**Kick-off: serving robot for restaurants**

A rental firm wants a self-driving serving robot with three open trays and a touchscreen. Staff load dishes and touch a table number. The robot drives there, waits and comes back. We plan 2,000 a year. Units move between sites, are loaded carelessly, get bumped by chairs and are wiped with wet cloths. Worn or broken parts must be changeable on site with hand tools.

What it must do:

- Carry 10 kg on each tray. Each tray needs at least 320 × 350 mm of usable area, and the lower two at least 190 mm of free height. Serving levels lie between 250 and 900 mm. Some restaurants will want other levels, so the upper trays must be movable.
- Drive at 1.2 m/s and, fully loaded, stop from that speed within 0.8 m on a level, damp floor.
- Pass along a 700 mm aisle and turn round in it.
- Climb 5 degree ramps and cross 10 mm sills, also on wet floors.
- Run ten hours on one charge of the firm's own pack: 25.9 V, 20 Ah, 100 × 240 × 85 mm, 3.6 kg, with a handle that stands out 32 mm at one end. One person changes it on site.
- Weigh no more than 50 kg, for a two-person lift, and stand no taller than 1,450 mm, to travel upright in the firm's vans.
- See feet, chair legs and table tops ahead, and stop when its front touches something.
- Have an emergency stop within a standing adult's reach. It must still cut the drive if one contact sticks.
- Keep spilled soup and cleaning water that land on it away from the electronics.

It works indoors only. The factory cost must stay under 2,800 euros, tooling included over three years. Processes and suppliers are open.

---

Axes: x to the right as seen from the front, the robot drives toward -y, z up from the floor under the drive axle.

**1. Load cases**
- The robot is budgeted at 40 kg. The floor loads worked out for the layout add up to 420 N, or 43 kg, and to 716 N (73 kg) with 30 kg of dishes.
- A 5 degree ramp asks 716 × sin 5° = 62 N. Rolling resistance, taken as 0.02, adds 14 N.
- Starting there at 0.4 m/s² would add 73 × 0.4 = 29 N, so 105 N in all, and wet tyres pull no more than 106 N. Where the navigation computer's inertial unit feels a slope, the controller therefore starts at no more than 0.1 m/s². That adds 7 N and makes 83 N.

**2. Turning round in 700 mm**
- Two drive wheels stand on the middle line, with a caster near each corner. The widest sweep is the top tray's rear corner, 314 mm from the centre, so the robot turns in 628 mm.
- Drive wheels at the front with two casters behind would save two casters. With the axle 170 mm further forward, that corner sweeps 465 mm, or a 930 mm circle. That loses.

**3. Keeping the tyres down on sills and wet floors**
- With a rigid axle, a 10 mm sill under the front casters lifts the axle by 10 × 188/336 = 5.6 mm, and the tyres hang. So each wheel trails on a sprung arm that drops 9 mm and rises 11 mm.
- The spring (2.5 mm wire, 31 mm outside, 7 coils) gives 86 N at its fitted 65 mm. Its lever is 132 mm against the axle's 100 mm, which makes 114 N at the tyre. The wheel's own weight brings that to 148 N.
- A stronger spring would grip better but unload the casters. Empty, each front caster already carries only 26 N.
- The pivot is 54 mm high and 100 mm ahead of the axle, so pulling presses the tyre down. At a wet friction of 0.3, each tyre pulls 0.3 × 148/(1 - 0.54 × 0.3) = 53 N, or 106 N for both.

**4. Drive torque and its path**
- Each 139 mm tyre needs 38 N × 0.0695 m = 2.6 N m to climb and 2.9 N m to start on the ramp. A bought hub servo gives 3 N m rated and 9 N m peak without a reducer. A geared motor would add a gearbox and wheel bearings to buy and fit.
- The axle has flats 14 mm apart and lies in a slot 13.5 mm deep, so the 10 mm steel cap squeezes the axle and not the clamp.
- At full bump the tyre carries 185 N, 56 mm outboard of the arm's middle: 10.4 N m. Two bushes 29 mm apart take about 360 N each, or 3.3 MPa on 10 × 11 mm; a hard pull of 130 N at the same time brings that to about 4.5 MPa.
- Braking is electric and limited to 2.8 N m a wheel, 40 N at the tyre. Damp grip (0.4) allows 49 N. More torque would lift the rear casters when the dishes stand at the front.

**5. Trays wider than the base allows**
- One rear column would carry a standing 3 × 98 N × 0.25 m = 74 N m and close the back. Two side uprights leave front and back open.
- The base's top is 454 mm wide. Straight uprights that stand on it leave 388 mm between them. Straight uprights set for 422 mm would overhang it by 13 mm a side. So each upright steps out 17 mm in the upper part of its foot and back in below the arch. The upper trays are 414 mm wide and the bottom one 382 mm.
- One casting from foot to arch would be about 750 mm long and need a very large die. The cost aim decides: only the foot and the 125 mm knee are cast, and the straight 416 mm between them is extruded.
- Two pegs on each tray bracket sit in a blind slot and carry the weight. Two spare rows of slots, 50 mm below those of the upper trays, let these move. Rows 80 mm away would leave 170 mm or less above one of the lower trays.
- The mast's feet stand on pedestals that are screwed through the deck to the four posts. Their legs land 26 mm from the posts' axes, so the mast bends the deck little.

**6. Seeing and touching**
- A lidar looks out of a slot round the front and both its corners, 133.5 to 154 mm above the floor. A depth camera above it covers 27 degrees down to 37 up: the floor from 0.4 m and table tops from 0.7 m.
- A switch edge runs behind the front skirt and round both corners. The trays end 24 mm behind the skirt's face in the middle and about 10 mm at the corners. As the mast leans back, a tray moved one row down comes 6 mm forward, and the middle tray's corners then still lie 4 mm behind the skirt.
- The stop button sits on the arch behind the head, 1.1 m up. Each of its two contacts feeds the coil of one relay, and the relays are in series, so either one cuts both drives.

**7. Spills, power and cables**
- Silicone sponge, squeezed by a third, fills the joints of the base's top. A hood leads drips past the rear hatch. Water inside the uprights drains through the deck over the wheel openings.
- The pack slides in from behind between guides, and its door is held by two screws. The wrong way round, the handle meets the bay's stop and the door won't shut.
- The pack holds 25.9 × 20 = 518 Wh, or 52 W for ten hours. Computers, sensors, screen and fan take about 22 W.
- Head power and the stop loop climb the left upright, data the right one. Motor leads have slack for the arms' travel.

**Making, at 2,000 a year**
- Bottom plate, bridges, brackets, deck, beams and trays: laser-cut and folded sheet. The volume does not pay for stamping dies. Steel carries the running gear and the mast; deck, beams and trays are 5052 aluminium.
- Base shells and covers: moulded ABS; arch, head and trims: PC-ABS. Moulding gives bosses, ledges and seal seats in one shot. The skirt is in two halves because the melt can't run right round.
- Feet and knees: die-cast A380. Uprights and damper lugs: extruded and sawn.
- Axle clamps: milled bar. Pivot pins: turned.
- Mats: compression-moulded silicone, with a rim that holds spills.
- Bought: hub motors, casters, dampers, bushes, buffers, pack, lidar, cameras, computers, display, switch edge, stop button.

**Assembly and service**
1. Screw casters on their bridges, pivot brackets and edge rails to the bottom plate; stick on the switch edge.
2. Build each arm with its motor, pin it in its bracket and pin the damper to it.
3. Add battery bay, lidar, posts, springs, front skirt and slot liner.
4. Let the wheels hang, clamp the deck down on the springs, and screw it to the posts together with the pedestals. Then pin the dampers to the deck.
5. Fit boards, computer, camera and service panel; wire the base; add the rear skirt.
6. Join feet, uprights and knees, and bolt them on. Add arch and crossbar, lay the cables, then close the trims and fit the head.
7. Fit shells, covers, brackets, beams, trays, mats and battery.

Casters unscrew from below. Taking off the bottom tray frees the covers' screws.

**Check against the brief**
The model that follows lacks the changes asked for below, and can't be released without them.
- 10 kg a tray: to be tested. The longest beam sees 14 MPa with 98 N in its middle. At the top tray's front edge, 295 mm ahead of its beam, the same load twists beam and brackets with 29 N m; their stress and sag have still to be worked out.
- Usable area: met, 363 × 401 mm on the smallest tray. Free height: met, 250 and 217 mm. Levels: met, 294, 568 and 809 mm. Movable upper trays: met. The middle one or both go 50 mm lower, to 518 and 759 mm, which leaves 250 - 50 = 200 mm above the bottom tray and at least 217 mm above the middle one. The top tray can't go down alone, as that leaves 217 - 50 = 167 mm.
- 1.2 m/s: 165 rpm at the wheel; to be tested under load.
- Stop within 0.8 m: (81 + 14) N / 73 kg = 1.3 m/s², or 0.55 m before any lag, and (81 + 16) N / 80 kg = 1.2 m/s², or 0.6 m, once the robot weighs 50 kg; to be tested.
- Aisle: met as drawn, 628 mm; to be worked out again for the longer nose and stance asked for below.
- Ramp: to be tested. A wet, loaded start at 0.1 m/s² needs 83 N of the 106 N available, and 68 + 16 + 80 × 0.1 = 92 N once brakes and ballast bring the robot to 50 kg. At 0.4 m/s² that robot would need 68 + 16 + 80 × 0.4 = 116 N, and its tyres would slip. Heavy loads at the back of the trays make the robot rock back there. The longer stance below has to stop that.
- Sill: to be tested dry and damp, taken at 0.4 m/s. Missed on a wet floor with full load, where we expect the front casters to stick. Larger ones must cure this, with a longer nose to swivel in, as the pivot brackets stand right behind them. Their size has still to be worked out and tried wet.
- Ten hours: to be tested with the brakes, which draw current while they are held open, on top of the 22 W. The firm's pack: met, 100 × 85 mm in an opening of 103 × 87 mm, two screws.
- Mass: met as drawn, about 43 kg, which leaves 7 kg for brakes, ballast and the other changes. Height: met, 1,278 mm.
- Seeing ahead: to be tested; the camera covers the floor from 0.4 m and table tops from 0.7 m. Stop on touch: to be tested at the skirt's lower rim, which must give by nearly 1 mm to reach the switch edge; missed higher up, as nothing feels a knock on the trays or the head. Switch edges must also line the fronts of shell, trays and head. From 1.2 m/s the loaded robot runs on for about 0.6 m after a touch, so the speed at which it may near things has to be worked out from the edges' give. Nothing watches the rear. Distance sensors there must stop it backing or turning into anyone. How the edges fit trays that move and come off, and what the sensors have to cover, has still to be worked out.
- Emergency stop: met, 1.1 m up; if one contact sticks, the other still opens its relay, and the two relays are in series.
- Spills from above: to be tested. The underside is open round the wheels. The joint between the head's bezel and back is wiped wet too; it has no seal in the model and needs one.
- Repair on site with hand tools: met for casters, motors, trays and pack, which are held by screws, and for the display glass, which is stuck on but changed together with its bezel: four screws and three plugs. Missed for the switch edge, which is stuck on too. It must have a plug and sit on a strip screwed on from below, since the front skirt is trapped under the deck. That strip has still to be worked out with the larger casters, as the plate's rim is only 10 mm wide beside them. Missed too for the front skirt itself, which takes the chairs' knocks: it must come off forward with deck and mast in place.
- Cost: not costed; parts, assembly and tooling, spread over 6,000 robots, must be added up against the 2,800 euros before release. Short castings with an extrusion, folded sheet and gearless motors serve it; the changes asked for here add to it.

Two more dangers. Without power nothing holds the wheels, so on a ramp the robot rolls away. Brakes that close without power must hold each wheel of a loaded 50 kg robot with at least 68 × 0.0695/2 = 2.4 N m. Their torque scatters too much to stay below 2.8 N m as well, so they must close only after the electric stop; what they do if the pack fails at speed has to be tried with the dishes at the front. Empty, a push on the screen lifts the front casters at 52 × 336/1,145 = 15 N and tips the robot at about 64 N (111 N loaded), or at 49 N if it has just reversed and its casters trail the other way. The rear casters must move back and ballast go low in front; how much has to be worked out with the ramp's grip, the sill, the hardest stop, the aisle and 50 kg, and push-tested.

design.py (build123d, millimetres) builds the pieces and their assembly, and ends with product, the parts list, where each made piece names the folder of its shop programs. Its other words: bodies: what moves as one, the first standing still; joins: how the copies of a body hold; joints: a tree, each at 0 in the pose drawn; stops: copies that meet at the end of a range; loops: pins that close a linkage; rolls: how it runs on the floor; springs: their two ends; order: each copy with the way it comes from, and how far; show: about six seconds of the product at work; along: threaded on before the wire is fixed; carries: the load of its use; yearly: how many are made in a year; spec: the ratings, loads, sizes and flows of such a product; drives: what moves each axis; tools: tool points with their payload; harnesses: wires and cables with their ends, holds and runs, cut to length. Part 1 of 4:

FILE: design.py
"""Three-tray restaurant serving robot: two sprung hub motors, four casters, a leaning mast and a touchscreen head."""
import functools
import math

from build123d import *


SIDES = (-1, 1)
UP = (Align.CENTER, Align.CENTER, Align.MIN)
DOWN = (Align.CENTER, Align.CENTER, Align.MAX)


def tan(degrees):
    return math.tan(math.radians(degrees))


def four(x, y, about=(0, 0)):
    return [(about[0] + i * x, about[1] + j * y) for j in SIDES for i in SIDES]


def pair(x, y):
    return [(-x, y), (x, y)]


# Mouldings and sheet
WALL = 2.5
DRAFT = 1
GAP = 0.5
CLEAR = {3: 3.4, 3.5: 3.9, 4: 4.5, 5: 5.5, 6: 6.6}  # ISO 273 medium
CLINCH = {4: (5.4, 7.9, 2), 5: (6.4, 8.7, 2), 6: (8.7, 11, 4)}  # self-clinching nuts: shank, body, height
SINK_D = {3.5: 7, 4: 9, 5: 11.2}  # ISO 7050, ISO 10642
BOSS_D, PILOT_D = 7, 2.8  # for 3.5 mm thread-forming screws

# Base shells
BASE_W, BASE_D = 486, 500
CORNER_R, FRONT_R, FLANK_R = 105, 900, 1500
SKIRT_Z, SLOT_Z, DECK_Z, TOP_Z = 27, 131.5, 154, 231
BAND_Z, NOSE = (77, 100), 5  # the bumper stands forward below a sloping band
WAIST, SHOULDER = 4, 16  # how far the shells have drawn in at the deck and at the top
SLOT_END, SLOT_EDGE_R = -100, 3
SKIRT_LEDGE, SHELL_LEDGE, RIM = 20, 26, 1.8
SEAT_RIB, KERB_W, KERB_H, LAP = 1.5, 2, 2, 6
# Closed-cell sponge, squeezed by a third, fills every joint of the base's top, so that spills stay outside and are wiped off
SEAL_T, SEAL_H, SEAL_GAP, FOOT_SQUEEZE = 3, 5, 2, 0.75
NOTCH_X, NOTCH_L, NOTCH_R = 167, 97, 9  # the covers' opening round each foot
SHELL_SEAM = (-22, DECK_Z), (-40, TOP_Z)  # y and z of its ends
SKIRT_SEAM = (-12, SKIRT_Z), SHELL_SEAM[0]  # two halves, as the melt can't run right round
RECESS_Y, RECESS_Z, RECESS_W, RECESS_LEAN, RECESS_FLARE = -222, 201, 88, 25, 2.4
WINDOW_Z, WINDOW_W, WINDOW_H, PANE_T = 213, 68, 17, 2
LINER_T = 2
HATCH_Z, HATCH_W, HATCH_H, HOOD_Y, HOOD_LEAN = 191, 124, 44, 240.5, 12

# Chassis
PLATE_Z, PLATE_T, DECK_T, HEAVY_T, STEEL_T, LIGHT_T = 29, 5, 4, 4, 3, 2
PLATE_INSET, FRONT_INSET = 6, 11
EDGE_T, EDGE_H, EDGE_END, RAIL_W, RAIL_GAP = 7.5, 10, -100, 10, 14
EDGE_L, EDGE_SPARE = 630, 9.5  # the switch edge along its middle line, and the seat that stays free at each end
RAIL_HOLES = [(20, -234), (95, -229), (190, -200), (218, -112)]
PLATE_TOP, DECK_TOP = PLATE_Z + PLATE_T, DECK_Z + DECK_T
POST_FLATS, POST_X, POST_Y, POST_THREAD = 16, 192, 86, 14
POSTS = four(POST_X, POST_Y)
PILLAR_L = 65
LEDGE_Z = DECK_TOP + PILLAR_L
SHELL_PILLARS = pair(182, -183) + pair(204, -112) + pair(204, 112) + pair(182, 183)
COVER_PILLARS, COVER_WELL = four(32, 66), 9
MAST_GAP = 136  # the shells' ledge stops short of the pedestals
DRAIN_D, DRAINS = 8, four(212, 30)  # under the hollow uprights and over the wheel openings: they drip onto the floor
SKIRT_PILLARS = pair(70, -225)
SKIRT_BOSSES = four(221, 45) + pair(85, 225)
PEDESTAL_X, PEDESTAL_W, PEDESTAL_SPAN, PEDESTAL_TOP = 191, 46, 124, 228

# Running gear
TYRE_D, TYRE_W, TRACK, HUB_D = 139, 46, 370, 112
AXLE_Z, AXLE_D, AXLE_FLATS, AXLE_REACH = TYRE_D / 2, 17, 14, 80
CORE_R, CORE_W, AIR_GAP, MAGNET_R = 48, 22, 0.5, 51
BEARING_D, BEARING_W, BEARINGS_X = 35, 10, (-25, 12)  # 6003-2RS
# The chassis stands on its four casters, and each drive wheel trails on a sprung, damped swing arm.
# Front caster, tyre and rear caster of a side bear about 26, 148 and 36 N empty, and 107, 148 and 103 N with 30 kg on the trays.
# With 10 kg on the front half of each upper tray the rear casters stay down in the hardest stop, 2.8 N m a wheel.
ARM_X, ARM_W, ARM_T, ARM_Z, ARM_TAIL = 129, 40, 8, 83, 82
ARM_TOP = ARM_Z + ARM_T
PIVOT_Y, PIVOT_Z, PIVOT_EDGE = -100, 54, 12
PIN_D, PIN_PLAY, PIN_HEAD_D, PIN_HEAD_H = 10, 0.04, 14, 3
GROOVE_D, GROOVE_W = 8, 1.1  # DIN 6799 size 8
BUSH_D, BUSH_L, BUSH_FLANGE = 12, 11, 1
FORK_W, FORK_L = ARM_W + 2 * (BUSH_FLANGE + 0.25 + STEEL_T), 58
FORK_Y = PIVOT_Y - PIVOT_EDGE + FORK_L / 2
PIN_GRIP = FORK_W + 0.3
PIN_L = PIN_GRIP + GROOVE_W + 3
FORK_HOLES, FORK_DOWELS = four(9, 21), [(0, -21), (0, 21)]
CLAMP_L, CLAMP_H, CLAMP_BAR, CLAMP_GAP, CLAMP_SLOT = 46, 20, 40, 0.5, AXLE_D + 0.1
CLAMP_HOLES, ARM_HOLES, ARM_THREAD = four(9, 13.5), pair(11, PIVOT_Y), 12
CAP_T = 10  # under four M5 8.8 at 6 N m, 6 kN each
CAP_Z = AXLE_Z - AXLE_FLATS / 2 - CAP_T
SPRING_Y, SPRING_D, SPRING_WIRE, SPRING_COILS, SPRING_FREE = 32, 31, 2.5, 7, 100  # 86 N as fitted; with the wheel's weight the tyre presses with 109 to 185 N over the travel
SPRING_SEAT_D, SPRING_SEAT_DEPTH = SPRING_D + 1, 2
SPRING_Z = ARM_TOP - SPRING_SEAT_DEPTH
BUFFER_D, BUFFER_THREAD, BUMP_H, STOP_H = 20, 8, 15, 35
DROOP_STOPS = pair(ARM_X + 15, 41)  # beside the head of the bump stop's screw, so that the arm itself lands on the rubber
BUMP, DROOP = 6.2, -5.4  # degrees of the swing arm: the tyre rises 11 mm for a sill, and drops 9 mm at the foot of a ramp
EYE_PIN, EYE_W, EYE_GAP, EYE_THREAD = 6, 15.6, 16, 9.5  # ISO 7379
LUG_W, LUG_H, LUG_NOSE, LUG_THROAT, LUG_BACK = 25, 20, 8, 9, 21  # a clevis; its lengths start at the pin
LUG_HOLES = pair(6.5, -(LUG_THROAT + LUG_BACK) / 2)
LOW_EYE, HIGH_EYE = (88, ARM_Z - LUG_H / 2), (140, DECK_Z - LUG_H / 2)  # y and z of the damper's ends
DAMPER_SHUT, DAMPER_STROKE, DAMPER_FLOOR = 68, 40, 11  # the rubber stops meet with the eyes 75 and 102 apart
CASTER_X, CASTER_Y, CASTER_D, CASTER_W, TRAIL, CASTER_H, CASTER_PLATE = 136, 168, 63, 22, 20, 83, 62
CASTERS, SWIVEL_ROOM = four(CASTER_X, CASTER_Y), 55
CASTER_HOLES = four(22, 22)
BRIDGE_T, BRIDGE_L, BRIDGE_R, BRIDGE_TURN = 5, 157, 13, 20  # the front bridges are turned to clear the edge rails
BRIDGE_SPAN = 2 * (SWIVEL_ROOM + BRIDGE_T)
BRIDGES_AT = [Location((x, y, 0), (0, 0, math.copysign(BRIDGE_TURN, x) * (y < 0))) for x, y in CASTERS]
BRIDGE_HOLES = four(70, 17)

# Electrics
BATTERY, BATTERY_Y, BAY_T, BAY_PLAY = (100, 240, 85), 50, 1.5, 1.5
BAY_TOP, BATTERY_END = PLATE_TOP + BAY_T, BATTERY_Y + BATTERY[1] / 2
BAY_STOP, GUIDE_H, GUIDE_Y = 55, 30, (116, 215)
HANDLE, HANDLE_Z = (84, 32, 10), 40
PAD, PAD_R, PAD_T, PAD_FITTED = (86, 20), 3, 6, 4
STRAP_W, STRAP_PLAY = 70, 2
STRAP_HOLES = four(63, 22)
STRAP_Y = 75
DOOR_W, DOOR_H, DOOR_Y, DOOR_TAB, DOOR_SCREWS = 150, 88, 242, 20, pair(65, 18)  # screws: x, and height above the bay's floor
LIDAR_Y, LIDAR_Z, LIDAR_W, LIDAR_D = -185, 108, 56, 40
LIDAR_HOLES, STAND_SPAN, STAND_HOLES = four(21, 21), 74, pair(46, 0)
CAMERA_HOLES, CAMERA_FOOT_HOLES = pair(20, 0), pair(18, -197)
# The depth camera's field runs from 27 degrees down to 37 up: it sees the floor, feet and steps from 0.4 m ahead, and table tops from 0.7 m
CAMERA_Y, CAMERA_Z, CAMERA_TILT = -209.5, 212, 5
PANEL_Y, PANEL_W, PANEL_LEAN = 233, 136, 9
PANEL_FOOT_HOLES = pair(58, 211)
SWITCH_X, JACK_X, FAN_X = -42, -12, 30
FAN_HOLES = four(16, 16, (FAN_X, 0))  # 40 mm fan
COMPUTER, COMPUTER_Y = (110, 90, 32), -120
COMPUTER_HOLES = four(61, 35, (0, COMPUTER_Y))
BOARD_T, BOARD_EDGE, SPACER_L = 1.6, 5, 8
POWER_BOARD, DRIVER_BOARD, HEAD_BOARD = (160, 100), (76, 110), (96, 44)
POWER_AT = Location((0, 125, DECK_TOP + SPACER_L))
DRIVERS_AT = [Location((s * 122, 0, DECK_TOP + SPACER_L), (0, 0, 90 - 90 * s)) for s in SIDES]
GROMMET_D = 26
GROMMETS = pair(62, 0) + [(-95, -80), (15, 195)]

# Mast: sizes along it start at the top of the base
LEAN = 7
MAST = Location((0, 0, TOP_Z), (-LEAN, 0, 0))
MAST_SIDES = [MAST * Rot(0, 0, 90 - 90 * s) for s in SIDES]
WIDTH, STEP, UPRIGHT_W, UPRIGHT_D, TRIM_T, TRIM_D = 480, 17, 29, 70, 4, 73
WEB, CHEEK, EDGE_R = 5, 3, 9
WIDE_X = (WIDTH - UPRIGHT_W) / 2
NARROW_X = WIDE_X - STEP
CRANK_ANGLE, CRANK_R, LOW_CRANK, HIGH_CRANK = 30, 24, 162, 652
CRANK_RUN = STEP / tan(CRANK_ANGLE)
FOOT_TOP, UPRIGHT_TOP, CRANK_TOP = 200, 616, 741
FOOT_START, TRIM_START = -12, -10
SPLICE_W, SPLICE_L, SPLICE_T = 48, 50, 5
SCREW_Y, SPLICE_ROW = 16, 15
CROSSBAR_ROWS = (701, 721)
TRIM_SCREWS = (95, 430, 701)
SPARE_ROWS = (258, 501)  # 50 mm lower, for the middle tray or for both upper ones
PEG_Y, PEG_OUT, PEG_SLOT, PEG_SLOT_DEPTH = 7, 3, (19.2, 5.2), 3.3  # at each height a blind slot takes the two pegs of a tray bracket
FLANGE_X, FLANGE_L, FLANGE_T, FLANGE_R, FLANGE_TAPER, GATE_LAND = 170, 92, 5, 6, 1.5, 5.2
FOOT_BLEND = [(0, 8), (4, 3), (15, -0.6)]  # height above the flange, and spread
FOOT_BOLTS = [(180, y) for y in (-30, -10, 10, 30)]
DOWEL_D, DOWELS = 5, [(189, -38), (189, 38)]  # ISO 2338
FORK_DOWEL_HOLE = DOWEL_D + 0.1

# Arch
ARCH_CORNER, ARCH_PEAK = (222, 795), (126, 854)
SOFFIT_CORNER, SOFFIT_PEAK = (193.5, 770), (122, 780)
ARCH_DRAFT = 0.6
COLLAR_Y, COLLAR_LEAN, COLLAR_T = -40, 28, 3
CHIN = [(-24, 120, 781, 9), (-98, 84, 757, 46)]  # y, half width, underside, corner radius
NECK_W = 150
CROSSBAR_TOP, CROSSBAR_T, CROSSBAR_R = 800, 5, 10
ARCH_SCREWS = four(160, 15)
NECK_HOLES = four(36, 10)
STOP_Y, STOP_HOLE = 6, 22.3  # IEC 60947-5-1

# Head: z is the way that the screen faces
HEAD_W, HEAD_H, HEAD_R, HEAD_T, BEZEL_T, BACK_R = 184, 276, 40, 42, 26, 14
HEAD_LEAN = 15
HEAD_ON_MAST = Location((0, -88, 910), (90 - HEAD_LEAN + LEAN, 0, 0))
HEAD = MAST * HEAD_ON_MAST
LIT, LCD, SCREEN_Y, GLASS_T = (135, 217), (143, 229, 5), -7, 1.5  # 10.1 inch, 16:10
LENS_AT, LENS_D = (48, 120), 7
KEYS, KEY_Z, KEY_W = [(58, 16), (2, 26)], -15, 6  # place and length
SOUND_SLOT, SOUND_Z = (66, 6), -11
HEAD_SCREWS = pair(80, 100) + pair(80, -25)
HEAD_BOLTS = four(38, 10, (0, -76))
HEAD_WAY, HEAD_WAY_Y = (52, 18), -76
HEAD_FLOOR = WALL - HEAD_T
HEAD_PLATE_TOP = HEAD_FLOOR + HEAVY_T
SPINE_SCREWS = four(30, 35, (0, 55))
HEAD_BOARD_AT = Location((0, -12, HEAD_FLOOR + SPACER_L))
ANDROID, ANDROID_AT = (96, 64), Location((0, 62, HEAD_FLOOR + SPACER_L))

# Sockets of the bought units, in their own frames: plug, middle of the mouth, way out, row of pins
MOUTHS = {"JST XH 2": (7.5, 5), "JST XH 3": (10, 5), "JST PH 2": (6, 4), "JST GH 3": (5.2, 4), "JST GH 4": (6.5, 4), "JST GH 5": (7.7, 4), "JST SH 3": (4.2, 2.5), "JST SH 5": (6.2, 2.5),
          "XT60": (16, 8.3), "RJ45": (11.9, 8.4), "USB-C": (8.9, 3.2), "FFC 40": (20.7, 1)}
COMPUTER_SOCKETS = {
    "supply": ("JST XH 2", (-10, 45, 14), (0, 1, 0), (1, 0, 0)), "can": ("JST GH 3", (-55, 28, 14), (-1, 0, 0), (0, 1, 0)), "lidar": ("JST GH 4", (-55, 0, 14), (-1, 0, 0), (0, 1, 0)),
    "link": ("RJ45", (55, 20, 14), (1, 0, 0), (0, 1, 0)), "camera": ("USB-C", (55, -22, 14), (1, 0, 0), (0, 1, 0))}
ANDROID_SOCKETS = {
    "supply": ("JST PH 2", (5, -29, 5), (0, -1, 0), (1, 0, 0)), "audio": ("JST GH 3", (22, -29, 5), (0, -1, 0), (1, 0, 0)), "link": ("JST GH 4", (37, -12, 5), (1, 0, 0), (0, 1, 0)),
    "camera": ("JST GH 5", (10, 29, 5), (0, 1, 0), (1, 0, 0)), "keys": ("JST SH 3", (-37, -8, 5), (-1, 0, 0), (0, 1, 0)), "display": ("FFC 40", (-17, 29, 5), (0, 1, 0), (1, 0, 0))}
BATTERY_SOCKET = ("XT60", (15, BATTERY[1] / 2, 62), (0, 1, 0), (1, 0, 0))
GAUGE_SOCKET = ("JST GH 3", (-8, BATTERY[1] / 2, 62), (0, 1, 0), (1, 0, 0))
AERIAL_SOCKETS = pair(43, 12)
LIDAR_SOCKET = ("JST GH 4", (0, LIDAR_W / 2, 8), (0, 1, 0), (1, 0, 0))
DEPTH_SOCKET = ("USB-C", (30, 0, 6), (1, 0, 0), (0, 1, 0))
LENS_SOCKET = ("JST SH 5", (-12, 0, -3.5), (-1, 0, 0), (0, 1, 0))
STOP_SOCKET = ("JST XH 3", (-8, 0, -21), (-1, 0, 0), (0, 1, 0))
DISPLAY_SOCKET = ("FFC 40", (-17, -10, -GLASS_T - LCD[2] - 1.5), (0, 1, 0), (1, 0, 0))

# Trays: width, depth, middle y, underside z. All stay behind the switch edge
TRAYS = {"bottom": (382, 420, -10, 288), "middle": (414, 470, 4, 562), "top": (414, 496, 20, 803)}
TRAY_T, TRAY_R, LIP_H, RELIEF = 3, 62, 16, 3
MAT_T, RIB_H, RIB_W, RIB_PITCH, CELL = 2.4, 0.6, 3, 10, (190, 104, 40)
MAT_RIM, MAT_BEAD, MAT_WRAP = 9, 5, 3
BEAM_W, BEAM_H, BEAM_T, BEAM_R = 90, 18, 4, 5
TAB_W, TAB_H, TAB_DROP = 60, 36, 25
SHELF_L, SHELF_W, SHELF_SCREW_EDGE, SHELF_SCREW_Y = 33, 70, 22, 22  # the brackets' ledge, inside the beam
BEAM_PLAY, HEAD_HOLE = 1.5, 12  # slots take up the beam's play at each end, and the tray clears the screws' heads
TRAY_SCREW_EDGE, TRAY_SCREW_Y = 40, 24  # under the mats

BASKET, BASKET_S, TIE_X = (140, 70, 135), 707, 113
SIGN_D, SIGN_T, SIGN_X, SIGN_RISE = 105, 3, -163, 86
SHOULDER_SLOPE = math.degrees(math.atan2(ARCH_PEAK[1] - ARCH_CORNER[1], ARCH_CORNER[0] - ARCH_PEAK[0]))
SIGN_AT = MAST * Location((SIGN_X, -6, ARCH_CORNER[1] + (ARCH_CORNER[0] + SIGN_X) * tan(SHOULDER_SLOPE)), (0, -SHOULDER_SLOPE, 0))

RECESS = Location((0, RECESS_Y - (TOP_Z - WINDOW_Z) * tan(RECESS_LEAN), WINDOW_Z), (90 - RECESS_LEAN, 0, 0))
CAMERA = Location((0, CAMERA_Y, CAMERA_Z), (90 - CAMERA_TILT, 0, 0))
PANEL = Location((0, PANEL_Y, HATCH_Z), (PANEL_LEAN - 90, 0, 0))


# ---------------------------------------------------------------- sketches and features that pieces share

def outline(points):
    """A face through corners (x, y) or (x, y, radius)."""
    spots = [Vector(*p[:2]) for p in points]
    radii = [p[2] if len(p) > 2 else 0 for p in points]
    if sum(a.cross(b).Z for a, b in zip(spots, spots[1:] + spots[:1])) < 0:
        spots, radii = spots[::-1], radii[::-1]
    corners = []
    for before, here, after, r in zip(spots[-1:] + spots, spots, spots[1:] + spots[:1], radii):
        u, v = (before - here).normalized(), (after - here).normalized()
        half = math.radians(u.get_angle(v)) / 2
        reach = r / math.tan(half)
        corners.append((here + u * reach, here + (u + v).normalized() * (r / math.sin(half) - r), here + v * reach) if r else (here,))
    edges = []
    for corner, following in zip(corners, corners[1:] + corners[:1]):
        if len(corner) == 3:
            edges.append(Edge.make_three_point_arc(*corner))
        if (corner[-1] - following[0]).length > 1e-6:
            edges.append(Edge.make_line(corner[-1], following[0]))
    return Face(Wire(edges))


def beside(points, by, radius=0):
    """The line that runs `by` to the left of points; their bends have that radius."""
    spots = [Vector(*p) for p in points]
    ways = [(b - a).normalized() for a, b in zip(spots, spots[1:])]
    line = []
    for spot, u, v in zip(spots, ways[:1] + ways, ways + ways[-1:]):
        at = spot + Vector(-(u + v).Y, (u + v).X) * (by / (1 + u.dot(v)))
        turn = u.cross(v).Z
        line.append((at.X, at.Y, radius - by * math.copysign(1, turn) if radius and abs(turn) > 1e-9 else 0))
    return line


def folded(middle, t, radius=None):
    """The edge view of sheet bent along its middle line; the inside radius is one thickness unless given."""
    r = (radius or t) + t / 2
    return outline(beside(middle, t / 2, r) + beside(middle, -t / 2, r)[::-1])


def hat(span, length, height, t):
    """The edge view of a bridge with two feet, by its outside sizes."""
    x, top = (span - t) / 2, height - t / 2
    return folded([(-length / 2, t / 2), (-x, t / 2), (-x, top), (x, top), (x, t / 2), (length / 2, t / 2)], t)


def prism(face, plane, start, end):
    return Solid.extrude(plane.offset(start) * face, plane.z_dir * (end - start))


def peg(d, start, end, draft=DRAFT):
    """A boss or core pin along z, d across at its root (start) and thinner at its tip."""
    way = math.copysign(1, end - start)
    return Solid.make_cone(d / 2, d / 2 - abs(end - start) * tan(draft), abs(end - start), Plane((0, 0, start), z_dir=(0, 0, way)))


def holes(spots, d, start, end, plane=Plane.XY):
    """Plain holes in the part that is being built."""
    add([Solid.make_cylinder(d / 2, end - start, Plane(plane.from_local_coords((*p, start)), z_dir=plane.z_dir)) for p in spots], mode=Mode.SUBTRACT)


def placed(spots, *frames):
    """Where a pattern of holes falls in each of the frames."""
    return [tuple((at * Pos(*p)).position)[:2] for at in frames for p in spots]


def board_holes(size, at=Location()):
    return placed(four(size[0] / 2 - BOARD_EDGE, size[1] / 2 - BOARD_EDGE), at)


DECK_SPACERS = board_holes(POWER_BOARD, POWER_AT) + [p for at in DRIVERS_AT for p in board_holes(DRIVER_BOARD, at)]
HEAD_SPACERS = board_holes(HEAD_BOARD, HEAD_BOARD_AT) + board_holes(ANDROID, ANDROID_AT)
BRIDGE_SCREWS, CASTER_SCREWS = (placed(spots, *BRIDGES_AT) for spots in (BRIDGE_HOLES, CASTER_HOLES))
FORK_SCREWS, PLATE_DOWELS = ([(s * ARM_X + x, FORK_Y + y) for s in SIDES for x, y in spots] for spots in (FORK_HOLES, FORK_DOWELS))
STRAP_SCREWS = [(x, STRAP_Y + y) for x, y in STRAP_HOLES]
STAND_SCREWS = [(x, LIDAR_Y + y) for x, y in STAND_HOLES]
RAIL_SCREWS = [(s * x, y) for s in SIDES for x, y in RAIL_HOLES]
LUGS_AT = [Location((s * ARM_X, *eye), (0, 0, turn)) for eye, turn in ((LOW_EYE, 0), (HIGH_EYE, 180)) for s in SIDES]
TAIL_SCREWS, LUG_SCREWS = placed(LUG_HOLES, *LUGS_AT[:2]), placed(LUG_HOLES, *LUGS_AT[2:])
PLATE_TAPS = {4: STRAP_SCREWS + STAND_SCREWS + SKIRT_PILLARS + RAIL_SCREWS, 5: BRIDGE_SCREWS + FORK_SCREWS}
DECK_TAPS = {3: DECK_SPACERS, 4: SHELL_PILLARS + COVER_PILLARS + COMPUTER_HOLES + CAMERA_FOOT_HOLES + PANEL_FOOT_HOLES}


# ---------------------------------------------------------------- base shells

def base_plan(inset, nose=0):
    """The base from above: four gently bowed sides and four round corners."""
    flank = Vector(BASE_W / 2 - FLANK_R, 0)
    right = []
    for way, half in ((-1, BASE_D / 2 + nose), (1, BASE_D / 2)):
        end = Vector(0, way * (half - FRONT_R))
        a, b, c = FLANK_R - CORNER_R, FRONT_R - CORNER_R, (end - flank).length
        swing = math.degrees(math.acos((a * a + c * c - b * b) / (2 * a * c)))
        centre = flank + (end - flank).normalized().rotate(Axis.Z, way * swing) * a
        u, v = (centre - end).normalized(), (centre - flank).normalized()
        right += [centre + w * (CORNER_R - inset) for w in (u, (u + v).normalized(), v)][::-way]
    right.insert(3, Vector(BASE_W / 2 - inset, 0))
    ring = right + [Vector(0, BASE_D / 2 - inset)] + [Vector(-p.X, p.Y) for p in right[::-1]] + [Vector(0, inset - nose - BASE_D / 2), right[0]]
    return Face(Wire([Edge.make_three_point_arc(*ring[k:k + 3]) for k in range(0, 16, 2)]))


def base_loft(rows):
    """A solid through rows of height, inset and nose."""
    return Solid.make_loft([Pos(0, 0, z) * base_plan(*rest).outer_wire() for z, *rest in rows], ruled=True)


@functools.cache
def skirt_body(wall=0):
    levels = [(SKIRT_Z - bool(wall), NOSE), (BAND_Z[0], NOSE), (BAND_Z[1], 0), (DECK_Z - wall, 0)]
    with BuildPart() as body:
        add(base_loft([(z, wall + WAIST * (z - SKIRT_Z) / (DECK_Z - SKIRT_Z), nose) for z, nose in levels]))
        step, floor = SLOT_END + wall, SLOT_Z - wall
        slot = outline([(-BASE_D, floor), (step, floor), (step + 4, floor + 40), (-BASE_D, floor + 40)])
        extrude(Plane.YZ * slot, BASE_W, both=True, mode=Mode.SUBTRACT)
        if not wall:
            fillet([e for e in body.edges().filter_by_position(Axis.Z, SLOT_Z - 0.01, SLOT_Z + 0.01) if e.center().Y < SLOT_END - 1], SLOT_EDGE_R)
    return body.part


def past_seam(seam, way, gap=GAP / 2):
    """All that lies before (-1) or behind (1) a slanting seam in the flanks."""
    (y0, z0), (y1, z1) = seam
    line = [(y0 + (y1 - y0) * (z - z0) / (z1 - z0) + way * gap, z) for z in (z0 - 5, z1 + 5)]
    return prism(outline(line + [(way * BASE_D, z) for _, z in line[::-1]]), Plane.YZ, -BASE_W, BASE_W)


def doorway():
    """The battery's way out through the rear skirt"""
    x, top = DOOR_W / 2 + 1, BAY_TOP + DOOR_H + 1
    foot = x + (top - SKIRT_Z + 1) * tan(DRAFT)
    return prism(outline([(-foot, SKIRT_Z - 1), (foot, SKIRT_Z - 1), (x, top, 6), (-x, top, 6)]), Plane.XZ, -BASE_D, 0)


def skirt(way):
    with BuildPart() as shell:
        add(skirt_body())
        add(skirt_body(WALL), mode=Mode.SUBTRACT)
        with BuildSketch(Plane.XY.offset(BAND_Z[1])):  # the top is open inside a ledge with lugs
            add(base_plan(SKIRT_LEDGE))
            with Locations(SKIRT_PILLARS + SKIRT_BOSSES):
                Circle(9, mode=Mode.SUBTRACT)
        extrude(amount=DECK_Z, mode=Mode.SUBTRACT)
        with Locations(SKIRT_BOSSES):
            add(peg(BOSS_D + 0.5, DECK_Z - 1, DECK_Z - 13))
            add(peg(PILOT_D, DECK_Z, DECK_Z - 11, 0.5), mode=Mode.SUBTRACT)
        holes(SKIRT_PILLARS, CLEAR[4], SLOT_Z - 2 * WALL, SLOT_Z + 1)
        add(doorway(), mode=Mode.SUBTRACT)
        add(past_seam(SKIRT_SEAM, way), mode=Mode.INTERSECT)
    return shell.part


def make_front_skirt():
    return skirt(-1)


def make_rear_skirt():
    return skirt(1)


def make_slot_liner():
    """The black floor and back of the lidar slot."""
    back, high = SLOT_END - GAP, DECK_Z - SLOT_Z
    with BuildPart() as liner:
        with BuildSketch(Plane.YZ):
            add(outline([(-BASE_D, 0), (back, 0), (back - 0.4, high), (back - 1.8, high), (back - 2.2, LINER_T, 1), (-BASE_D, LINER_T)]))
        extrude(amount=BASE_W, both=True)
        add(base_loft([(-1, WAIST + SLOT_EDGE_R), (high + 1, WAIST + SLOT_EDGE_R + 1)]), mode=Mode.INTERSECT)
        holes([(0, LIDAR_Y)], LIDAR_D + 3, 0, LINER_T)
        holes(SKIRT_PILLARS, CLEAR[4], 0, LINER_T)
    return liner.part


def recess_plan(grow):
    x, y, deep = RECESS_W / 2 + grow / 4, RECESS_Y + grow, 30
    return outline([(-x, y, 6), (x, y, 6), (x + deep * RECESS_FLARE, y - deep), (-x - deep * RECESS_FLARE, y - deep)])


@functools.cache
def shoulder_body(wall=0, top=TOP_Z):
    """The upper part of the base, with the camera's recess."""
    with BuildPart() as body:
        add(base_loft([(z, wall + WAIST + (SHOULDER - WAIST) * (z - DECK_Z) / (TOP_Z - DECK_Z)) for z in (DECK_Z + GAP - bool(wall), top)]))
        drop = TOP_Z - RECESS_Z + wall
        floor = Pos(0, -drop * tan(RECESS_LEAN), RECESS_Z - wall) * recess_plan(1.1 * wall)
        add(Solid.extrude(floor, Vector(0, tan(RECESS_LEAN), 1) * (drop + 2)), mode=Mode.SUBTRACT)
    return body.part


def shell_opening(way):
    """The camera's window in front, the service hatch behind."""
    z, w, h, r = (WINDOW_Z, WINDOW_W, WINDOW_H - 2, WINDOW_H / 2 - 1.5) if way < 0 else (HATCH_Z, HATCH_W, HATCH_H, 6)
    with BuildPart() as opening:
        with BuildSketch(Plane((0, -way * (RECESS_Y + 2), z), x_dir=(1, 0, 0), z_dir=(0, way, 0))):
            RectangleRounded(w, h, r)
        extrude(amount=90, taper=-DRAFT)
    return opening.part


def hatch_hood():
    """Leads what runs down the back past the service hatch"""
    with BuildPart() as hood:
        with BuildSketch(Plane((0, PANEL_Y - 3, HATCH_Z), x_dir=(1, 0, 0), z_dir=(0, 1, 0))):
            RectangleRounded(HATCH_W + 2 * WALL, HATCH_H + 2 * WALL, 6 + WALL)
        extrude(amount=20, taper=DRAFT)
        split(bisect_by=Plane((0, HOOD_Y, HATCH_Z), z_dir=(0, 1, -tan(HOOD_LEAN))), keep=Keep.BOTTOM)
        add(shoulder_body(WALL / 2), mode=Mode.SUBTRACT)
    return hood.part


def top_plan(inset):
    """The top of the base from above, so far inside its edge."""
    return base_plan(SHOULDER + inset) - recess_plan(inset)


def inside_ledge(grow):
    return top_plan(SHELL_LEDGE - SHOULDER - grow)


def cover_seat():
    """A rib on the shells' ledge, on which the covers lie"""
    low, top = LEDGE_Z + WALL, TOP_Z - WALL
    lean = (top - low) * tan(DRAFT)
    with BuildPart() as rib:
        for foot, tip, mode in ((GAP + SEAT_RIB, GAP + SEAT_RIB - lean, Mode.ADD), (GAP, GAP + lean, Mode.SUBTRACT)):
            loft([Pos(0, 0, low) * inside_ledge(foot), Pos(0, 0, top) * inside_ledge(tip)], ruled=True, mode=mode)
    return rib.part


def upper_shell(way):
    seat = SHOULDER + RIM
    with BuildPart() as rebate:  # for the top cover
        add(base_loft([(LEDGE_Z + WALL, seat + 0.2), (TOP_Z + 1, seat)]))
        add(Solid.extrude(Pos(0, 0.3, LEDGE_Z) * recess_plan(RIM), (0, -0.3, 10)), mode=Mode.SUBTRACT)
    with BuildPart() as shell:
        add(shoulder_body())
        add(shoulder_body(WALL, LEDGE_Z), mode=Mode.SUBTRACT)
        add(rebate.part, mode=Mode.SUBTRACT)
        add(cover_seat())
        with BuildSketch(Plane.XY.offset(LEDGE_Z)):  # the ledge, with lugs and with gaps for the mast
            add(base_plan(seat + GAP))
            Rectangle(BASE_W, MAST_GAP, mode=Mode.INTERSECT)
            add(inside_ledge(0))
            with Locations(SHELL_PILLARS):
                Circle(13, mode=Mode.SUBTRACT)
        extrude(amount=TOP_Z - LEDGE_Z, mode=Mode.SUBTRACT)
        holes(SHELL_PILLARS, CLEAR[4], LEDGE_Z, TOP_Z)
        add(past_seam(SHELL_SEAM, way), mode=Mode.INTERSECT)
        if way > 0:
            add(hatch_hood())
        add(shell_opening(way), mode=Mode.SUBTRACT)
    return shell.part


def make_front_shell():
    return upper_shell(-1)


def make_rear_shell():
    return upper_shell(1)


def rim_seal(way):
    """Stuck inside a shell's rim. The covers' edges, the foot seals and the white strips squeeze it, and the two halves butt at the seam"""
    with BuildPart() as seal:
        with BuildSketch(Plane.XY.offset(LEDGE_Z + WALL)):
            add(top_plan(RIM))
            add(top_plan(RIM + SEAL_T), mode=Mode.SUBTRACT)
        extrude(amount=SEAL_H)
        add(past_seam(SHELL_SEAM, way, 0), mode=Mode.INTERSECT)
    return seal.part


def make_front_seal():
    return rim_seal(-1)


def make_rear_seal():
    return rim_seal(1)


def make_seam_seal():
    """Stuck to the rear cover's edge, under the lap, from one foot seal to the other"""
    with BuildPart() as seal:
        Box(2 * NOTCH_X, SEAL_T, SEAL_H, align=(Align.CENTER, Align.MAX, Align.MAX))
    return seal.part


def foot_seal_corners():
    """A collar that hugs a foot's flange; its two hooks fill the corners beside the white strip."""
    skin, bite = NARROW_X + UPRIGHT_W / 2, FOOT_SQUEEZE
    hook, outer, inner, tip = skin - TRIM_T - bite, NOTCH_L / 2 + bite, FLANGE_L / 2 - bite, TRIM_D / 2 - bite
    half = [(NOTCH_X - bite, outer, NOTCH_R + bite), (skin - GAP, outer, 0.5), (skin, tip, 0.5), (hook, tip, 0.5), (hook, inner, 0.5), (FLANGE_X + bite, inner - FLANGE_TAPER, FLANGE_R - bite)]
    return half + [(x, -y, r) for x, y, r in half[::-1]]


def make_foot_seal():
    """Bonded round a foot's flange, where the covers squeeze it"""
    with BuildPart() as seal:
        with BuildSketch():
            add(outline(foot_seal_corners()))
        extrude(amount=SEAL_H)
    return seal.part


def top_cover(way):
    """Half of the base's top: it lies on the shell's rib, inside the seals, and is screwed to two pillars."""
    under, low, ridge = TOP_Z - WALL, LEDGE_Z + WALL, TOP_Z + KERB_H
    wells, notches = [p for p in COVER_PILLARS if p[1] * way > 0], pair(NOTCH_X + 50, 0)
    with BuildSketch() as plan:
        add(top_plan(RIM + SEAL_GAP))
        with Locations((0, way * (BASE_D + SEAL_GAP) / 2)):
            Rectangle(BASE_W, BASE_D, mode=Mode.INTERSECT)
        with Locations(notches):
            RectangleRounded(100, NOTCH_L, NOTCH_R, mode=Mode.SUBTRACT)
    with BuildPart() as cover:
        extrude(Pos(0, 0, under) * plan.sketch, WALL)
        chamfer(cover.edges().group_by(Axis.Z)[0], SEAL_T - SEAL_GAP)  # leads it into the seals
        with BuildSketch(Plane.XY.offset(TOP_Z)):  # a kerb backs the seals round the mast's feet and along the seam
            Rectangle(BASE_W, 2 * KERB_W + SEAL_GAP)
            with Locations(notches):
                RectangleRounded(100 + 2 * KERB_W, NOTCH_L + 2 * KERB_W, NOTCH_R + KERB_W)
            add(plan.sketch, mode=Mode.INTERSECT)
        extrude(amount=KERB_H)
        if way < 0:
            with BuildSketch(Plane.YZ):  # the front half laps over the rear half's kerb
                edge = -SEAL_GAP / 2
                add(outline([(edge - WALL, TOP_Z), (edge, TOP_Z), (edge, ridge), (LAP, ridge), (LAP - 0.05, ridge + WALL, 0.8), (edge - WALL + 0.2, ridge + WALL, 2)]))
            extrude(amount=NOTCH_X, both=True)
        with BuildSketch(Plane.XY.offset(low)):  # ribs
            with Locations([(0, way * y) for y in (80, 145, 205)]):
                Rectangle(BASE_W, 1.5)
            with Locations([(x, way * (BASE_D / 2 + 3)) for x in (-150, -95, 95, 150)]):
                Rectangle(1.5, BASE_D)
            add(inside_ledge(-1), mode=Mode.INTERSECT)
        extrude(amount=under - low)
        with Locations(wells):
            add(peg(COVER_WELL + 4, under, LEDGE_Z))
            add(peg(COVER_WELL, TOP_Z, low), mode=Mode.SUBTRACT)
        holes(wells, CLEAR[4], LEDGE_Z, low)
    return cover.part


def make_front_cover():
    return top_cover(-1)


def make_rear_cover():
    return top_cover(1)


def make_sensor_window():
    with BuildPart() as pane:
        with BuildSketch():
            with Locations((0, 1)):
                RectangleRounded(WINDOW_W + 12, WINDOW_H + 4, 3)
        extrude(amount=PANE_T)
    return pane.part


# ---------------------------------------------------------------- chassis

def bumper_zone(left=-BASE_W, end=EDGE_END):
    """The front of the base with both its corners."""
    return outline([(left, -BASE_D), (BASE_W, -BASE_D), (BASE_W, end), (left, end)])


def make_bottom_plate():
    with BuildPart() as plate:
        with BuildSketch():
            add([base_plan(PLATE_INSET) - bumper_zone(), base_plan(FRONT_INSET, NOSE) & bumper_zone()])
            with Locations(CASTERS):
                Circle(SWIVEL_ROOM, mode=Mode.SUBTRACT)
            with Locations(pair(TRACK / 2, 0)):
                RectangleRounded(TYRE_W + 16, TYRE_D + 9, 8, mode=Mode.SUBTRACT)
            with Locations(pair(ARM_X + 10, 0)):  # cap and motor come out downward
                RectangleRounded(ARM_W + 38, CLAMP_L + 12, 6, mode=Mode.SUBTRACT)
        extrude(amount=PLATE_T)
        holes(POSTS + DROOP_STOPS, CLEAR[6], 0, PLATE_T)
        holes(PLATE_DOWELS, DOWEL_D, 0, PLATE_T)
        for d, spots in PLATE_TAPS.items():
            holes(spots, d, 0, PLATE_T)
    return plate.part


def make_edge_rail():
    """Lies on the plate's rim, so that the switch edge is backed over its whole height; the left one is turned over."""
    with BuildPart() as rail:
        with BuildSketch():
            add(base_plan(FRONT_INSET, NOSE))
            add(base_plan(FRONT_INSET + RAIL_W, NOSE), mode=Mode.SUBTRACT)
            add(bumper_zone(RAIL_GAP / 2), mode=Mode.INTERSECT)
            with Locations(RAIL_HOLES):
                Circle(7)
            with Locations(BRIDGES_AT[1]):
                Circle(SWIVEL_ROOM, mode=Mode.SUBTRACT)
                RectangleRounded(BRIDGE_L + 2 * GAP, CASTER_PLATE + 2 * GAP, BRIDGE_R + GAP, mode=Mode.SUBTRACT)
        extrude(amount=EDGE_H - PLATE_T)
        holes(RAIL_HOLES, CLEAR[4], 0, EDGE_H)
    return rail.part


def make_deck():
    with BuildPart() as deck:
        with BuildSketch():
            add(base_plan(WAIST + 5))
            with Locations(pair(135, -150)):  # the fan draws its air from the lidar slot through these
                with GridLocations(12, 0, 4, 1):
                    SlotOverall(50, 6, rotation=90, mode=Mode.SUBTRACT)
        extrude(amount=DECK_T)
        holes(POSTS + pair(ARM_X, SPRING_Y), CLEAR[6], 0, DECK_T)
        holes(SKIRT_PILLARS, 9, 0, DECK_T)  # a driver reaches the liner's screws
        holes(SKIRT_BOSSES, CLEAR[4], 0, DECK_T)
        holes(LUG_SCREWS, CLEAR[5], 0, DECK_T)
        holes(GROMMETS, GROMMET_D, 0, DECK_T)
        holes(DRAINS, DRAIN_D, 0, DECK_T)
        for d, spots in DECK_TAPS.items():
            holes(spots, d, 0, DECK_T)
    return deck.part


def make_post():
    length, face = DECK_Z - PLATE_TOP, POST_FLATS / 2 - 0.5
    with BuildPart() as post:
        with BuildSketch():
            RegularPolygon(POST_FLATS / 2, 6, major_radius=False)
        extrude(amount=length)
        add(turned([(0, 0), (face, 0), (face + 3, 3), (face + 3, length - 3), (face, length), (0, length)]), mode=Mode.INTERSECT)
        for end in (Plane.XY, Plane((0, 0, length), z_dir=(0, 0, -1))):
            holes([(0, 0)], 6, 0, POST_THREAD, end)
            holes([(0, 0)], 5, 0, POST_THREAD + 3, end)
    return post.part


def make_caster_bridge():
    top = CASTER_H - PLATE_TOP + BRIDGE_T
    with BuildPart() as bridge:
        with BuildSketch(Plane.XZ):
            add(hat(BRIDGE_SPAN, BRIDGE_L, top, BRIDGE_T))
        extrude(amount=CASTER_PLATE / 2, both=True)
        fillet([e for e in bridge.edges().filter_by(Axis.Z) if abs(e.center().X) > BRIDGE_L / 2 - 1], BRIDGE_R)
        holes(BRIDGE_HOLES, CLEAR[5], 0, BRIDGE_T)
        holes(CASTER_HOLES, CLINCH[6][0], top - BRIDGE_T, top)
    return bridge.part


def make_pedestal():
    """Carries a foot of the mast straight onto two posts."""
    top = PEDESTAL_TOP - DECK_TOP
    with BuildPart() as pedestal:
        with BuildSketch(Plane.YZ):
            add(hat(PEDESTAL_SPAN, 2 * POST_Y + 22, top, HEAVY_T))
        extrude(amount=PEDESTAL_W / 2, both=True)
        with BuildSketch(Plane.XY.offset(top)):  # the cables' way into the mast
            with Locations((PEDESTAL_W / 2, 0)):
                RectangleRounded(34, 54, 5)
        extrude(amount=-HEAVY_T, mode=Mode.SUBTRACT)
        holes([(POST_X - PEDESTAL_X, s * POST_Y) for s in SIDES], CLEAR[6], 0, HEAVY_T)
        holes([(x - PEDESTAL_X, y) for x, y in FOOT_BOLTS], CLINCH[6][0], top - HEAVY_T, top)
        holes([(x - PEDESTAL_X, y) for x, y in DOWELS], DOWEL_D, top - HEAVY_T, top)
    return pedestal.part


def make_pivot_bracket():
    """A fork in one piece, reamed in line and dowelled to the bottom plate."""
    x, pivot = (FORK_W - STEEL_T) / 2, PIVOT_Z - PLATE_TOP
    with BuildPart() as bracket:
        with BuildSketch(Plane.XZ):
            add(folded([(-x, pivot + PIVOT_EDGE), (-x, STEEL_T / 2), (x, STEEL_T / 2), (x, pivot + PIVOT_EDGE)], STEEL_T))
        extrude(amount=FORK_L / 2, both=True)
        fillet(bracket.edges().filter_by(Axis.X).group_by(Axis.Z)[-1], PIVOT_EDGE)
        holes([(PIVOT_Y - FORK_Y, pivot)], PIN_D, -FORK_W, FORK_W, Plane.YZ)  # H7
        holes(FORK_HOLES, CLEAR[5], 0, STEEL_T)
        holes(FORK_DOWELS, FORK_DOWEL_HOLE, 0, STEEL_T)
    return bracket.part


def make_swing_arm():
    """Backs the axle clamp, and carries spring, stops and damper on its tail; its origin lies over the axle."""
    nose = PIVOT_Y - PIVOT_EDGE
    with BuildPart() as arm:
        with BuildSketch():
            with Locations((0, (nose + ARM_TAIL) / 2)):
                RectangleRounded(ARM_W, ARM_TAIL - nose, 4)
        extrude(amount=ARM_T)
        holes(ARM_HOLES + placed(LUG_HOLES, Pos(0, LOW_EYE[0])), CLEAR[5], 0, ARM_T)
        holes([(0, SPRING_Y)], SPRING_SEAT_D, ARM_T - SPRING_SEAT_DEPTH, ARM_T)
        holes([(0, SPRING_Y)], CLEAR[6], 0, ARM_T)
        holes(CLAMP_HOLES, 5, 0, ARM_T)
    return arm.part


def lug_section():
    half = [(LUG_W / 2, -LUG_BACK, 1), (LUG_W / 2, LUG_NOSE, 1), (EYE_GAP / 2, LUG_NOSE, 1), (EYE_GAP / 2, -LUG_THROAT, 2)]
    return outline(half + [(-x, y, r) for x, y, r in half[::-1]])


def make_damper_lug():
    """A clevis that carries the damper's pin on both sides of the eye. One hangs under the arm's tail and one under the deck."""
    with BuildPart() as lug:
        with BuildSketch():
            add(lug_section())
        extrude(amount=LUG_H / 2, both=True)
        holes(LUG_HOLES, 5, -LUG_H, LUG_H)
        holes([(0, 0)], EYE_PIN + 0.03, -LUG_W, LUG_W, Plane.YZ)
    return lug.part

def make_axle_clamp():
    """Holds the pivot's bushes and the axle parallel. Its slot is shallower than the axle's flats, so the cap squeezes the axle."""
    nose, step, tail = PIVOT_Y - PIVOT_EDGE, PIVOT_Y + PIVOT_EDGE, CLAMP_L / 2
    with BuildPart() as clamp:
        with BuildSketch(Plane.YZ):
            add(outline([(nose, 0), (nose, -CLAMP_BAR), (step, -CLAMP_BAR), (step, -CLAMP_H), (tail, -CLAMP_H), (tail, 0)]))
        extrude(amount=ARM_W / 2, both=True)
        with Locations((0, 0, -CLAMP_H)):
            Box(ARM_W, CLAMP_SLOT, AXLE_FLATS - CLAMP_GAP, align=UP, mode=Mode.SUBTRACT)
        chamfer(clamp.edges().filter_by(Axis.X).group_by(Axis.Z)[1].sort_by(Axis.Y)[1:3], 0.5)
        holes([(PIVOT_Y, PIVOT_Z - ARM_Z)], BUSH_D, -ARM_W, ARM_W, Plane.YZ)  # H7
        chamfer(clamp.edges().filter_by(GeomType.CIRCLE), 0.5)
        holes(CLAMP_HOLES, CLEAR[5], -CLAMP_H, 0)
        holes(ARM_HOLES, 5, -ARM_THREAD, 0)
        holes(ARM_HOLES, 4.2, -ARM_THREAD - 3, 0)
    return clamp.part


def make_axle_cap():
    with BuildPart() as cap:
        with BuildSketch():
            RectangleRounded(ARM_W - 2, CLAMP_L + 2, 4)
        extrude(amount=CAP_T)
        holes(CLAMP_HOLES, CLEAR[5], 0, CAP_T)
    return cap.part


def make_pivot_pin():
    r, head, groove = (PIN_D - PIN_PLAY) / 2, PIN_HEAD_D / 2, GROOVE_D / 2
    with BuildPart() as pin:
        with BuildSketch(Plane.XZ):
            add(outline([(0, -PIN_HEAD_H), (head, -PIN_HEAD_H), (head, 0), (r, 0), (r, PIN_GRIP), (groove, PIN_GRIP), (groove, PIN_GRIP + GROOVE_W),
                         (r, PIN_GRIP + GROOVE_W), (r, PIN_L - 1), (r - 1, PIN_L), (0, PIN_L)]))
        revolve(axis=Axis.Z)
    return pin.part


def make_spring():
    with BuildPart() as spring:
        with BuildSketch():
            Circle(SPRING_D / 2)
            Circle(SPRING_D / 2 - SPRING_WIRE, mode=Mode.SUBTRACT)
        extrude(amount=DECK_Z - SPRING_Z)
    return spring.part


def make_battery_bay():
    """A floor with a front stop, two side guides, and two tabs for the door's screws."""
    stop, tab, side = BATTERY_END - BATTERY[1] - BAY_T / 2, DOOR_Y - LIGHT_T - BAY_T / 2, (BATTERY[0] + BAY_T) / 2 + BAY_PLAY
    sill, end, nuts = GUIDE_Y[1] + 6, tab - 1.5 * BAY_T, [(x, BAY_T + z) for x, z in DOOR_SCREWS]
    with BuildPart() as bay:
        with BuildSketch(Plane.YZ):
            add(folded([(stop, BAY_STOP), (stop, BAY_T / 2), (sill, BAY_T / 2)], BAY_T))
        extrude(amount=BATTERY[0] / 2 - 2, both=True)
        with BuildSketch(Plane.XZ.offset(-GUIDE_Y[1])):
            add(folded([(-side, GUIDE_H), (-side, BAY_T / 2), (side, BAY_T / 2), (side, GUIDE_H)], BAY_T))
        extrude(amount=GUIDE_Y[1] - GUIDE_Y[0])
        with BuildSketch(*[Plane.YZ.offset(x) for x, _ in nuts]):
            add(folded([(sill, BAY_T / 2), (tab, BAY_T / 2), (tab, GUIDE_H)], BAY_T))
        extrude(amount=DOOR_TAB / 2, both=True)
        fillet([e for e in bay.edges() if e.center().Z > GUIDE_H - 1 and e.length < BAY_T + 1], 5)
        with BuildSketch():  # the sill, and ears under the strap's feet
            with Locations((0, (sill + end - 2) / 2)):
                Rectangle(2 * nuts[1][0], end - 2 - sill)
            with Locations((0, STRAP_Y)):
                RectangleRounded(2 * STRAP_HOLES[-1][0] + 16, STRAP_W, 4)
        extrude(amount=BAY_T)
        holes(STRAP_SCREWS, CLEAR[4], 0, BAY_T)
        holes(nuts, CLINCH[4][0], -DOOR_Y, -sill, Plane.XZ)
    return bay.part


def make_battery_door():
    """Its short leg presses the pad against the battery, and its leaf shuts the doorway in the rear skirt."""
    stop, leaf, hem = BATTERY_END + PAD_FITTED + LIGHT_T / 2, DOOR_Y - LIGHT_T / 2, 3 * LIGHT_T
    with BuildPart() as door:
        with BuildSketch(Plane.YZ):
            add(folded([(stop, GUIDE_H), (stop, LIGHT_T / 2), (leaf, LIGHT_T / 2), (leaf, DOOR_H)], LIGHT_T))
        extrude(amount=BATTERY[0] / 2 - 2, both=True)
        fillet(door.edges().filter_by(Axis.Y).group_by(Axis.Z)[-2], 5)
        with BuildSketch(Plane.XZ.offset(-DOOR_Y)):
            with Locations((0, (hem + DOOR_H) / 2)):
                RectangleRounded(DOOR_W, DOOR_H - hem, 5)
        extrude(amount=LIGHT_T)
        holes(DOOR_SCREWS, CLEAR[4], -DOOR_Y, LIGHT_T - DOOR_Y, Plane.XZ)
    return door.part


def make_battery_strap():
    """A hoop that the battery slides through with play."""
    with BuildPart() as strap:
        with BuildSketch(Plane.XZ):
            add(hat(BATTERY[0] + 2 * (BAY_T + STRAP_PLAY), 2 * STRAP_HOLES[-1][0] + 16, BATTERY[2] + STRAP_PLAY + BAY_T, BAY_T))
        extrude(amount=STRAP_W / 2, both=True)
        holes(STRAP_HOLES, CLEAR[4], 0, BAY_T)
    return strap.part


def make_battery_pad():
    """Foam, which the door squeezes by a third."""
    with BuildPart() as pad:
        with BuildSketch():
            RectangleRounded(*PAD, PAD_R)
        extrude(amount=PAD_T)
    return pad.part


def make_lidar_stand():
    top = LIDAR_Z - PLATE_TOP
    with BuildPart() as stand:
        with BuildSketch(Plane.XZ):
            add(hat(STAND_SPAN, 2 * STAND_HOLES[1][0] + 14, top, LIGHT_T))
        extrude(amount=LIDAR_W / 2, both=True)
        holes(STAND_HOLES, CLEAR[4], 0, LIGHT_T)
        holes(LIDAR_HOLES, CLEAR[3], top - LIGHT_T, top)
    return stand.part


def leaning_angle(face, rise, toe):
    """The edge view of a bracket on the deck: its leg lies behind that face, its foot ends at y = toe."""
    top, low = ((face * Pos(0, y, -LIGHT_T / 2)).position for y in (rise, 0))
    z = DECK_TOP + LIGHT_T / 2
    return folded([(top.Y, top.Z), (top.Y + (low.Y - top.Y) * (z - top.Z) / (low.Z - top.Z), z), (toe, z)], LIGHT_T)


def make_camera_bracket():
    with BuildPart() as bracket:
        with BuildSketch(Plane.YZ):
            add(leaning_angle(CAMERA, 8, CAMERA_FOOT_HOLES[0][1] + 8))
        extrude(amount=28, both=True)
        holes(CAMERA_HOLES, CLEAR[3], -LIGHT_T - 1, 1, Plane(CAMERA))
        holes(CAMERA_FOOT_HOLES, CLEAR[4], DECK_TOP, DECK_TOP + LIGHT_T)
    return bracket.part


def make_service_panel():
    with BuildPart() as panel:
        with BuildSketch(Plane.YZ):
            add(leaning_angle(PANEL, -28, PANEL_FOOT_HOLES[0][1] - 7))
        extrude(amount=PANEL_W / 2, both=True)
        with BuildSketch(Plane(PANEL).offset(1)):
            with Locations((SWITCH_X, 0)):
                Rectangle(19.2, 12.9)
            with Locations((FAN_X, 0)):
                with GridLocations(6, 0, 4, 1):
                    SlotOverall(32, 3.5, rotation=90)
                with GridLocations(30, 0, 2, 1):
                    SlotOverall(20, 3.5, rotation=90)
        extrude(amount=-LIGHT_T - 2, mode=Mode.SUBTRACT)
        holes([(JACK_X, 0)], 8.2, -LIGHT_T - 1, 1, Plane(PANEL))
        holes(FAN_HOLES, CLEAR[3], -LIGHT_T - 1, 1, Plane(PANEL))
        with BuildSketch(Plane.XY.offset(DECK_TOP)):  # room for the battery lead's grommet
            with Locations(GROMMETS[3]):
                Circle(GROMMET_D / 2 + 5)
        extrude(amount=LIGHT_T, mode=Mode.SUBTRACT)
        holes(PANEL_FOOT_HOLES, CLEAR[4], DECK_TOP, DECK_TOP + LIGHT_T)
    return panel.part


def bare_board(size):
    with BuildPart() as board:
        with BuildSketch():
            Rectangle(*size)
        extrude(amount=BOARD_T)
        holes(board_holes(size), 3.2, 0, BOARD_T)
    return board.part


def make_power_board():
    return bare_board(POWER_BOARD)


def make_motor_driver():
    return bare_board(DRIVER_BOARD)


def make_head_board():
    return bare_board(HEAD_BOARD)


# ---------------------------------------------------------------- mast: the right side, in the mast's frame

def middle_x(s):
    return WIDE_X if LOW_CRANK <= s <= HIGH_CRANK else NARROW_X


def inner_x(s):
    return middle_x(s) - UPRIGHT_W / 2


def mast_line(start, end):
    knees = (LOW_CRANK - CRANK_RUN, LOW_CRANK, HIGH_CRANK, HIGH_CRANK + CRANK_RUN)
    return [(middle_x(s), s) for s in (start, *(k for k in knees if start < k < end), end)]


def along_mast(section, start, end):
    with BuildPart() as bar:
        with BuildLine(Plane.XZ) as path:
            FilletPolyline(mast_line(start, end), radius=CRANK_R)
        sweep(Pos(middle_x(start), 0, start) * section, path.wire())
    return bar.part


def channel_corners(share, past=0):
    """The outside of the grey channel (share 0) or its inside (1), from rim to rim."""
    back, rim, half = share * WEB - UPRIGHT_W / 2, UPRIGHT_W / 2 - TRIM_T + past, UPRIGHT_D / 2 - share * CHEEK
    low, r = half - (rim - back) * tan(1.5 + share), EDGE_R - share * (EDGE_R - 5)
    return [(rim, -half), (back, -low, r), (back, low, r), (rim, half)]


def mast_screws(start, end):
    """Countersunk screws in the inner face between two heights: y, height, size."""
    rows = [joint + way * SPLICE_ROW for joint in (FOOT_TOP, UPRIGHT_TOP) for way in SIDES] + list(CROSSBAR_ROWS)
    every = [(way * SCREW_Y, s, 5) for s in rows for way in SIDES] + [(0, s, 3.5) for s in TRIM_SCREWS]
    return [screw for screw in every if start < screw[1] < end]


def tray_row(level):
    """Where along the mast a tray's brackets are screwed on."""
    return (TRAYS[level][3] - TAB_DROP - TOP_Z) / math.cos(math.radians(LEAN))


def bracket_rows(start, end):
    return sorted(s for s in (*map(tray_row, TRAYS), *SPARE_ROWS) if start < s < end)


def mast_taps(start, end):
    return [(way * SCREW_Y, s) for s in bracket_rows(start, end) for way in SIDES]


def peg_slots(start, end, draft=0):
    """The room of the blind slots in the inner face between two heights."""
    with BuildPart() as slots:
        with BuildSketch(*[Plane((inner_x(s) + PEG_SLOT_DEPTH, 0, s), x_dir=(0, 1, 0), z_dir=(-1, 0, 0)) for s in bracket_rows(start, end)]):
            SlotOverall(*PEG_SLOT)
        extrude(amount=PEG_SLOT_DEPTH + 1, taper=-draft)
    return slots.part


def drill_mast(start, end, at=Location()):
    for y, s, d in mast_screws(start, end):
        with Locations(at * Location((inner_x(s), y, s), (0, -90, 0))):
            CounterSinkHole(CLEAR[d] / 2, SINK_D[d] / 2, WEB + 1, 90)
    for y, s in mast_taps(start, end):
        with Locations(at * Location((inner_x(s), y, s), (0, -90, 0))):
            Hole(5 / 2, WEB + 1)


def cast_length(start, end):
    """The room between a casting's two ends, which lean by the draft."""
    ends = [[(middle_x(s) + UPRIGHT_W / 2 - TRIM_T + dx, s + way * dx * tan(DRAFT)) for dx in (-70, 40)][::way] for s, way in ((start, -1), (end, 1))]
    return prism(outline(ends[0] + ends[1]), Plane.XZ, -UPRIGHT_D, UPRIGHT_D)


def cast_body(start, end, share):
    return along_mast(outline(channel_corners(share, bool(share))), start - 2, end + 2)


def foot_flare(z, spread):
    """A level section of the blend in which a foot runs out onto its flange; toward the bolts it spreads half as far."""
    corners = [(x - spread / 2 * bool(r), y + math.copysign(spread, y), *[k + spread for k in r]) for x, y, *r in channel_corners(0)]
    return Pos(NARROW_X, z * tan(LEAN), z) * outline(corners)


def foot_casting():
    sole, rim, start = PEDESTAL_TOP - TOP_Z, NARROW_X + UPRIGHT_W / 2 - TRIM_T, FOOT_START
    lean = Rot(-LEAN, 0, 0)
    with BuildPart() as flange:
        with BuildSketch(Plane.XY.offset(sole)):
            edge = [(FLANGE_X, FLANGE_L / 2 - FLANGE_TAPER, FLANGE_R), (rim - GATE_LAND, FLANGE_L / 2 - 0.05), (rim, FLANGE_L / 2)]
            add(outline(edge + [(x, -y, *r) for x, y, *r in edge[::-1]]))
        extrude(amount=2 * FLANGE_T)
        split(bisect_by=Plane((FOOT_BOLTS[0][0] + 2, 0, sole + FLANGE_T), z_dir=(-tan(0.6), 0, 1)), keep=Keep.BOTTOM)
    with BuildPart() as foot:
        add(lean * cast_body(start, FOOT_TOP, 0))
        add(lean * cast_length(start, FOOT_TOP), mode=Mode.INTERSECT)
        split(bisect_by=Plane.XY.offset(sole))
        add(flange.part)
        loft([foot_flare(sole + FLANGE_T + rise, spread) for rise, spread in FOOT_BLEND])
        add(lean * cast_body(start, FOOT_TOP, 1), mode=Mode.SUBTRACT)
        add(lean * peg_slots(0, FOOT_TOP, 3), mode=Mode.SUBTRACT)
    return foot.part
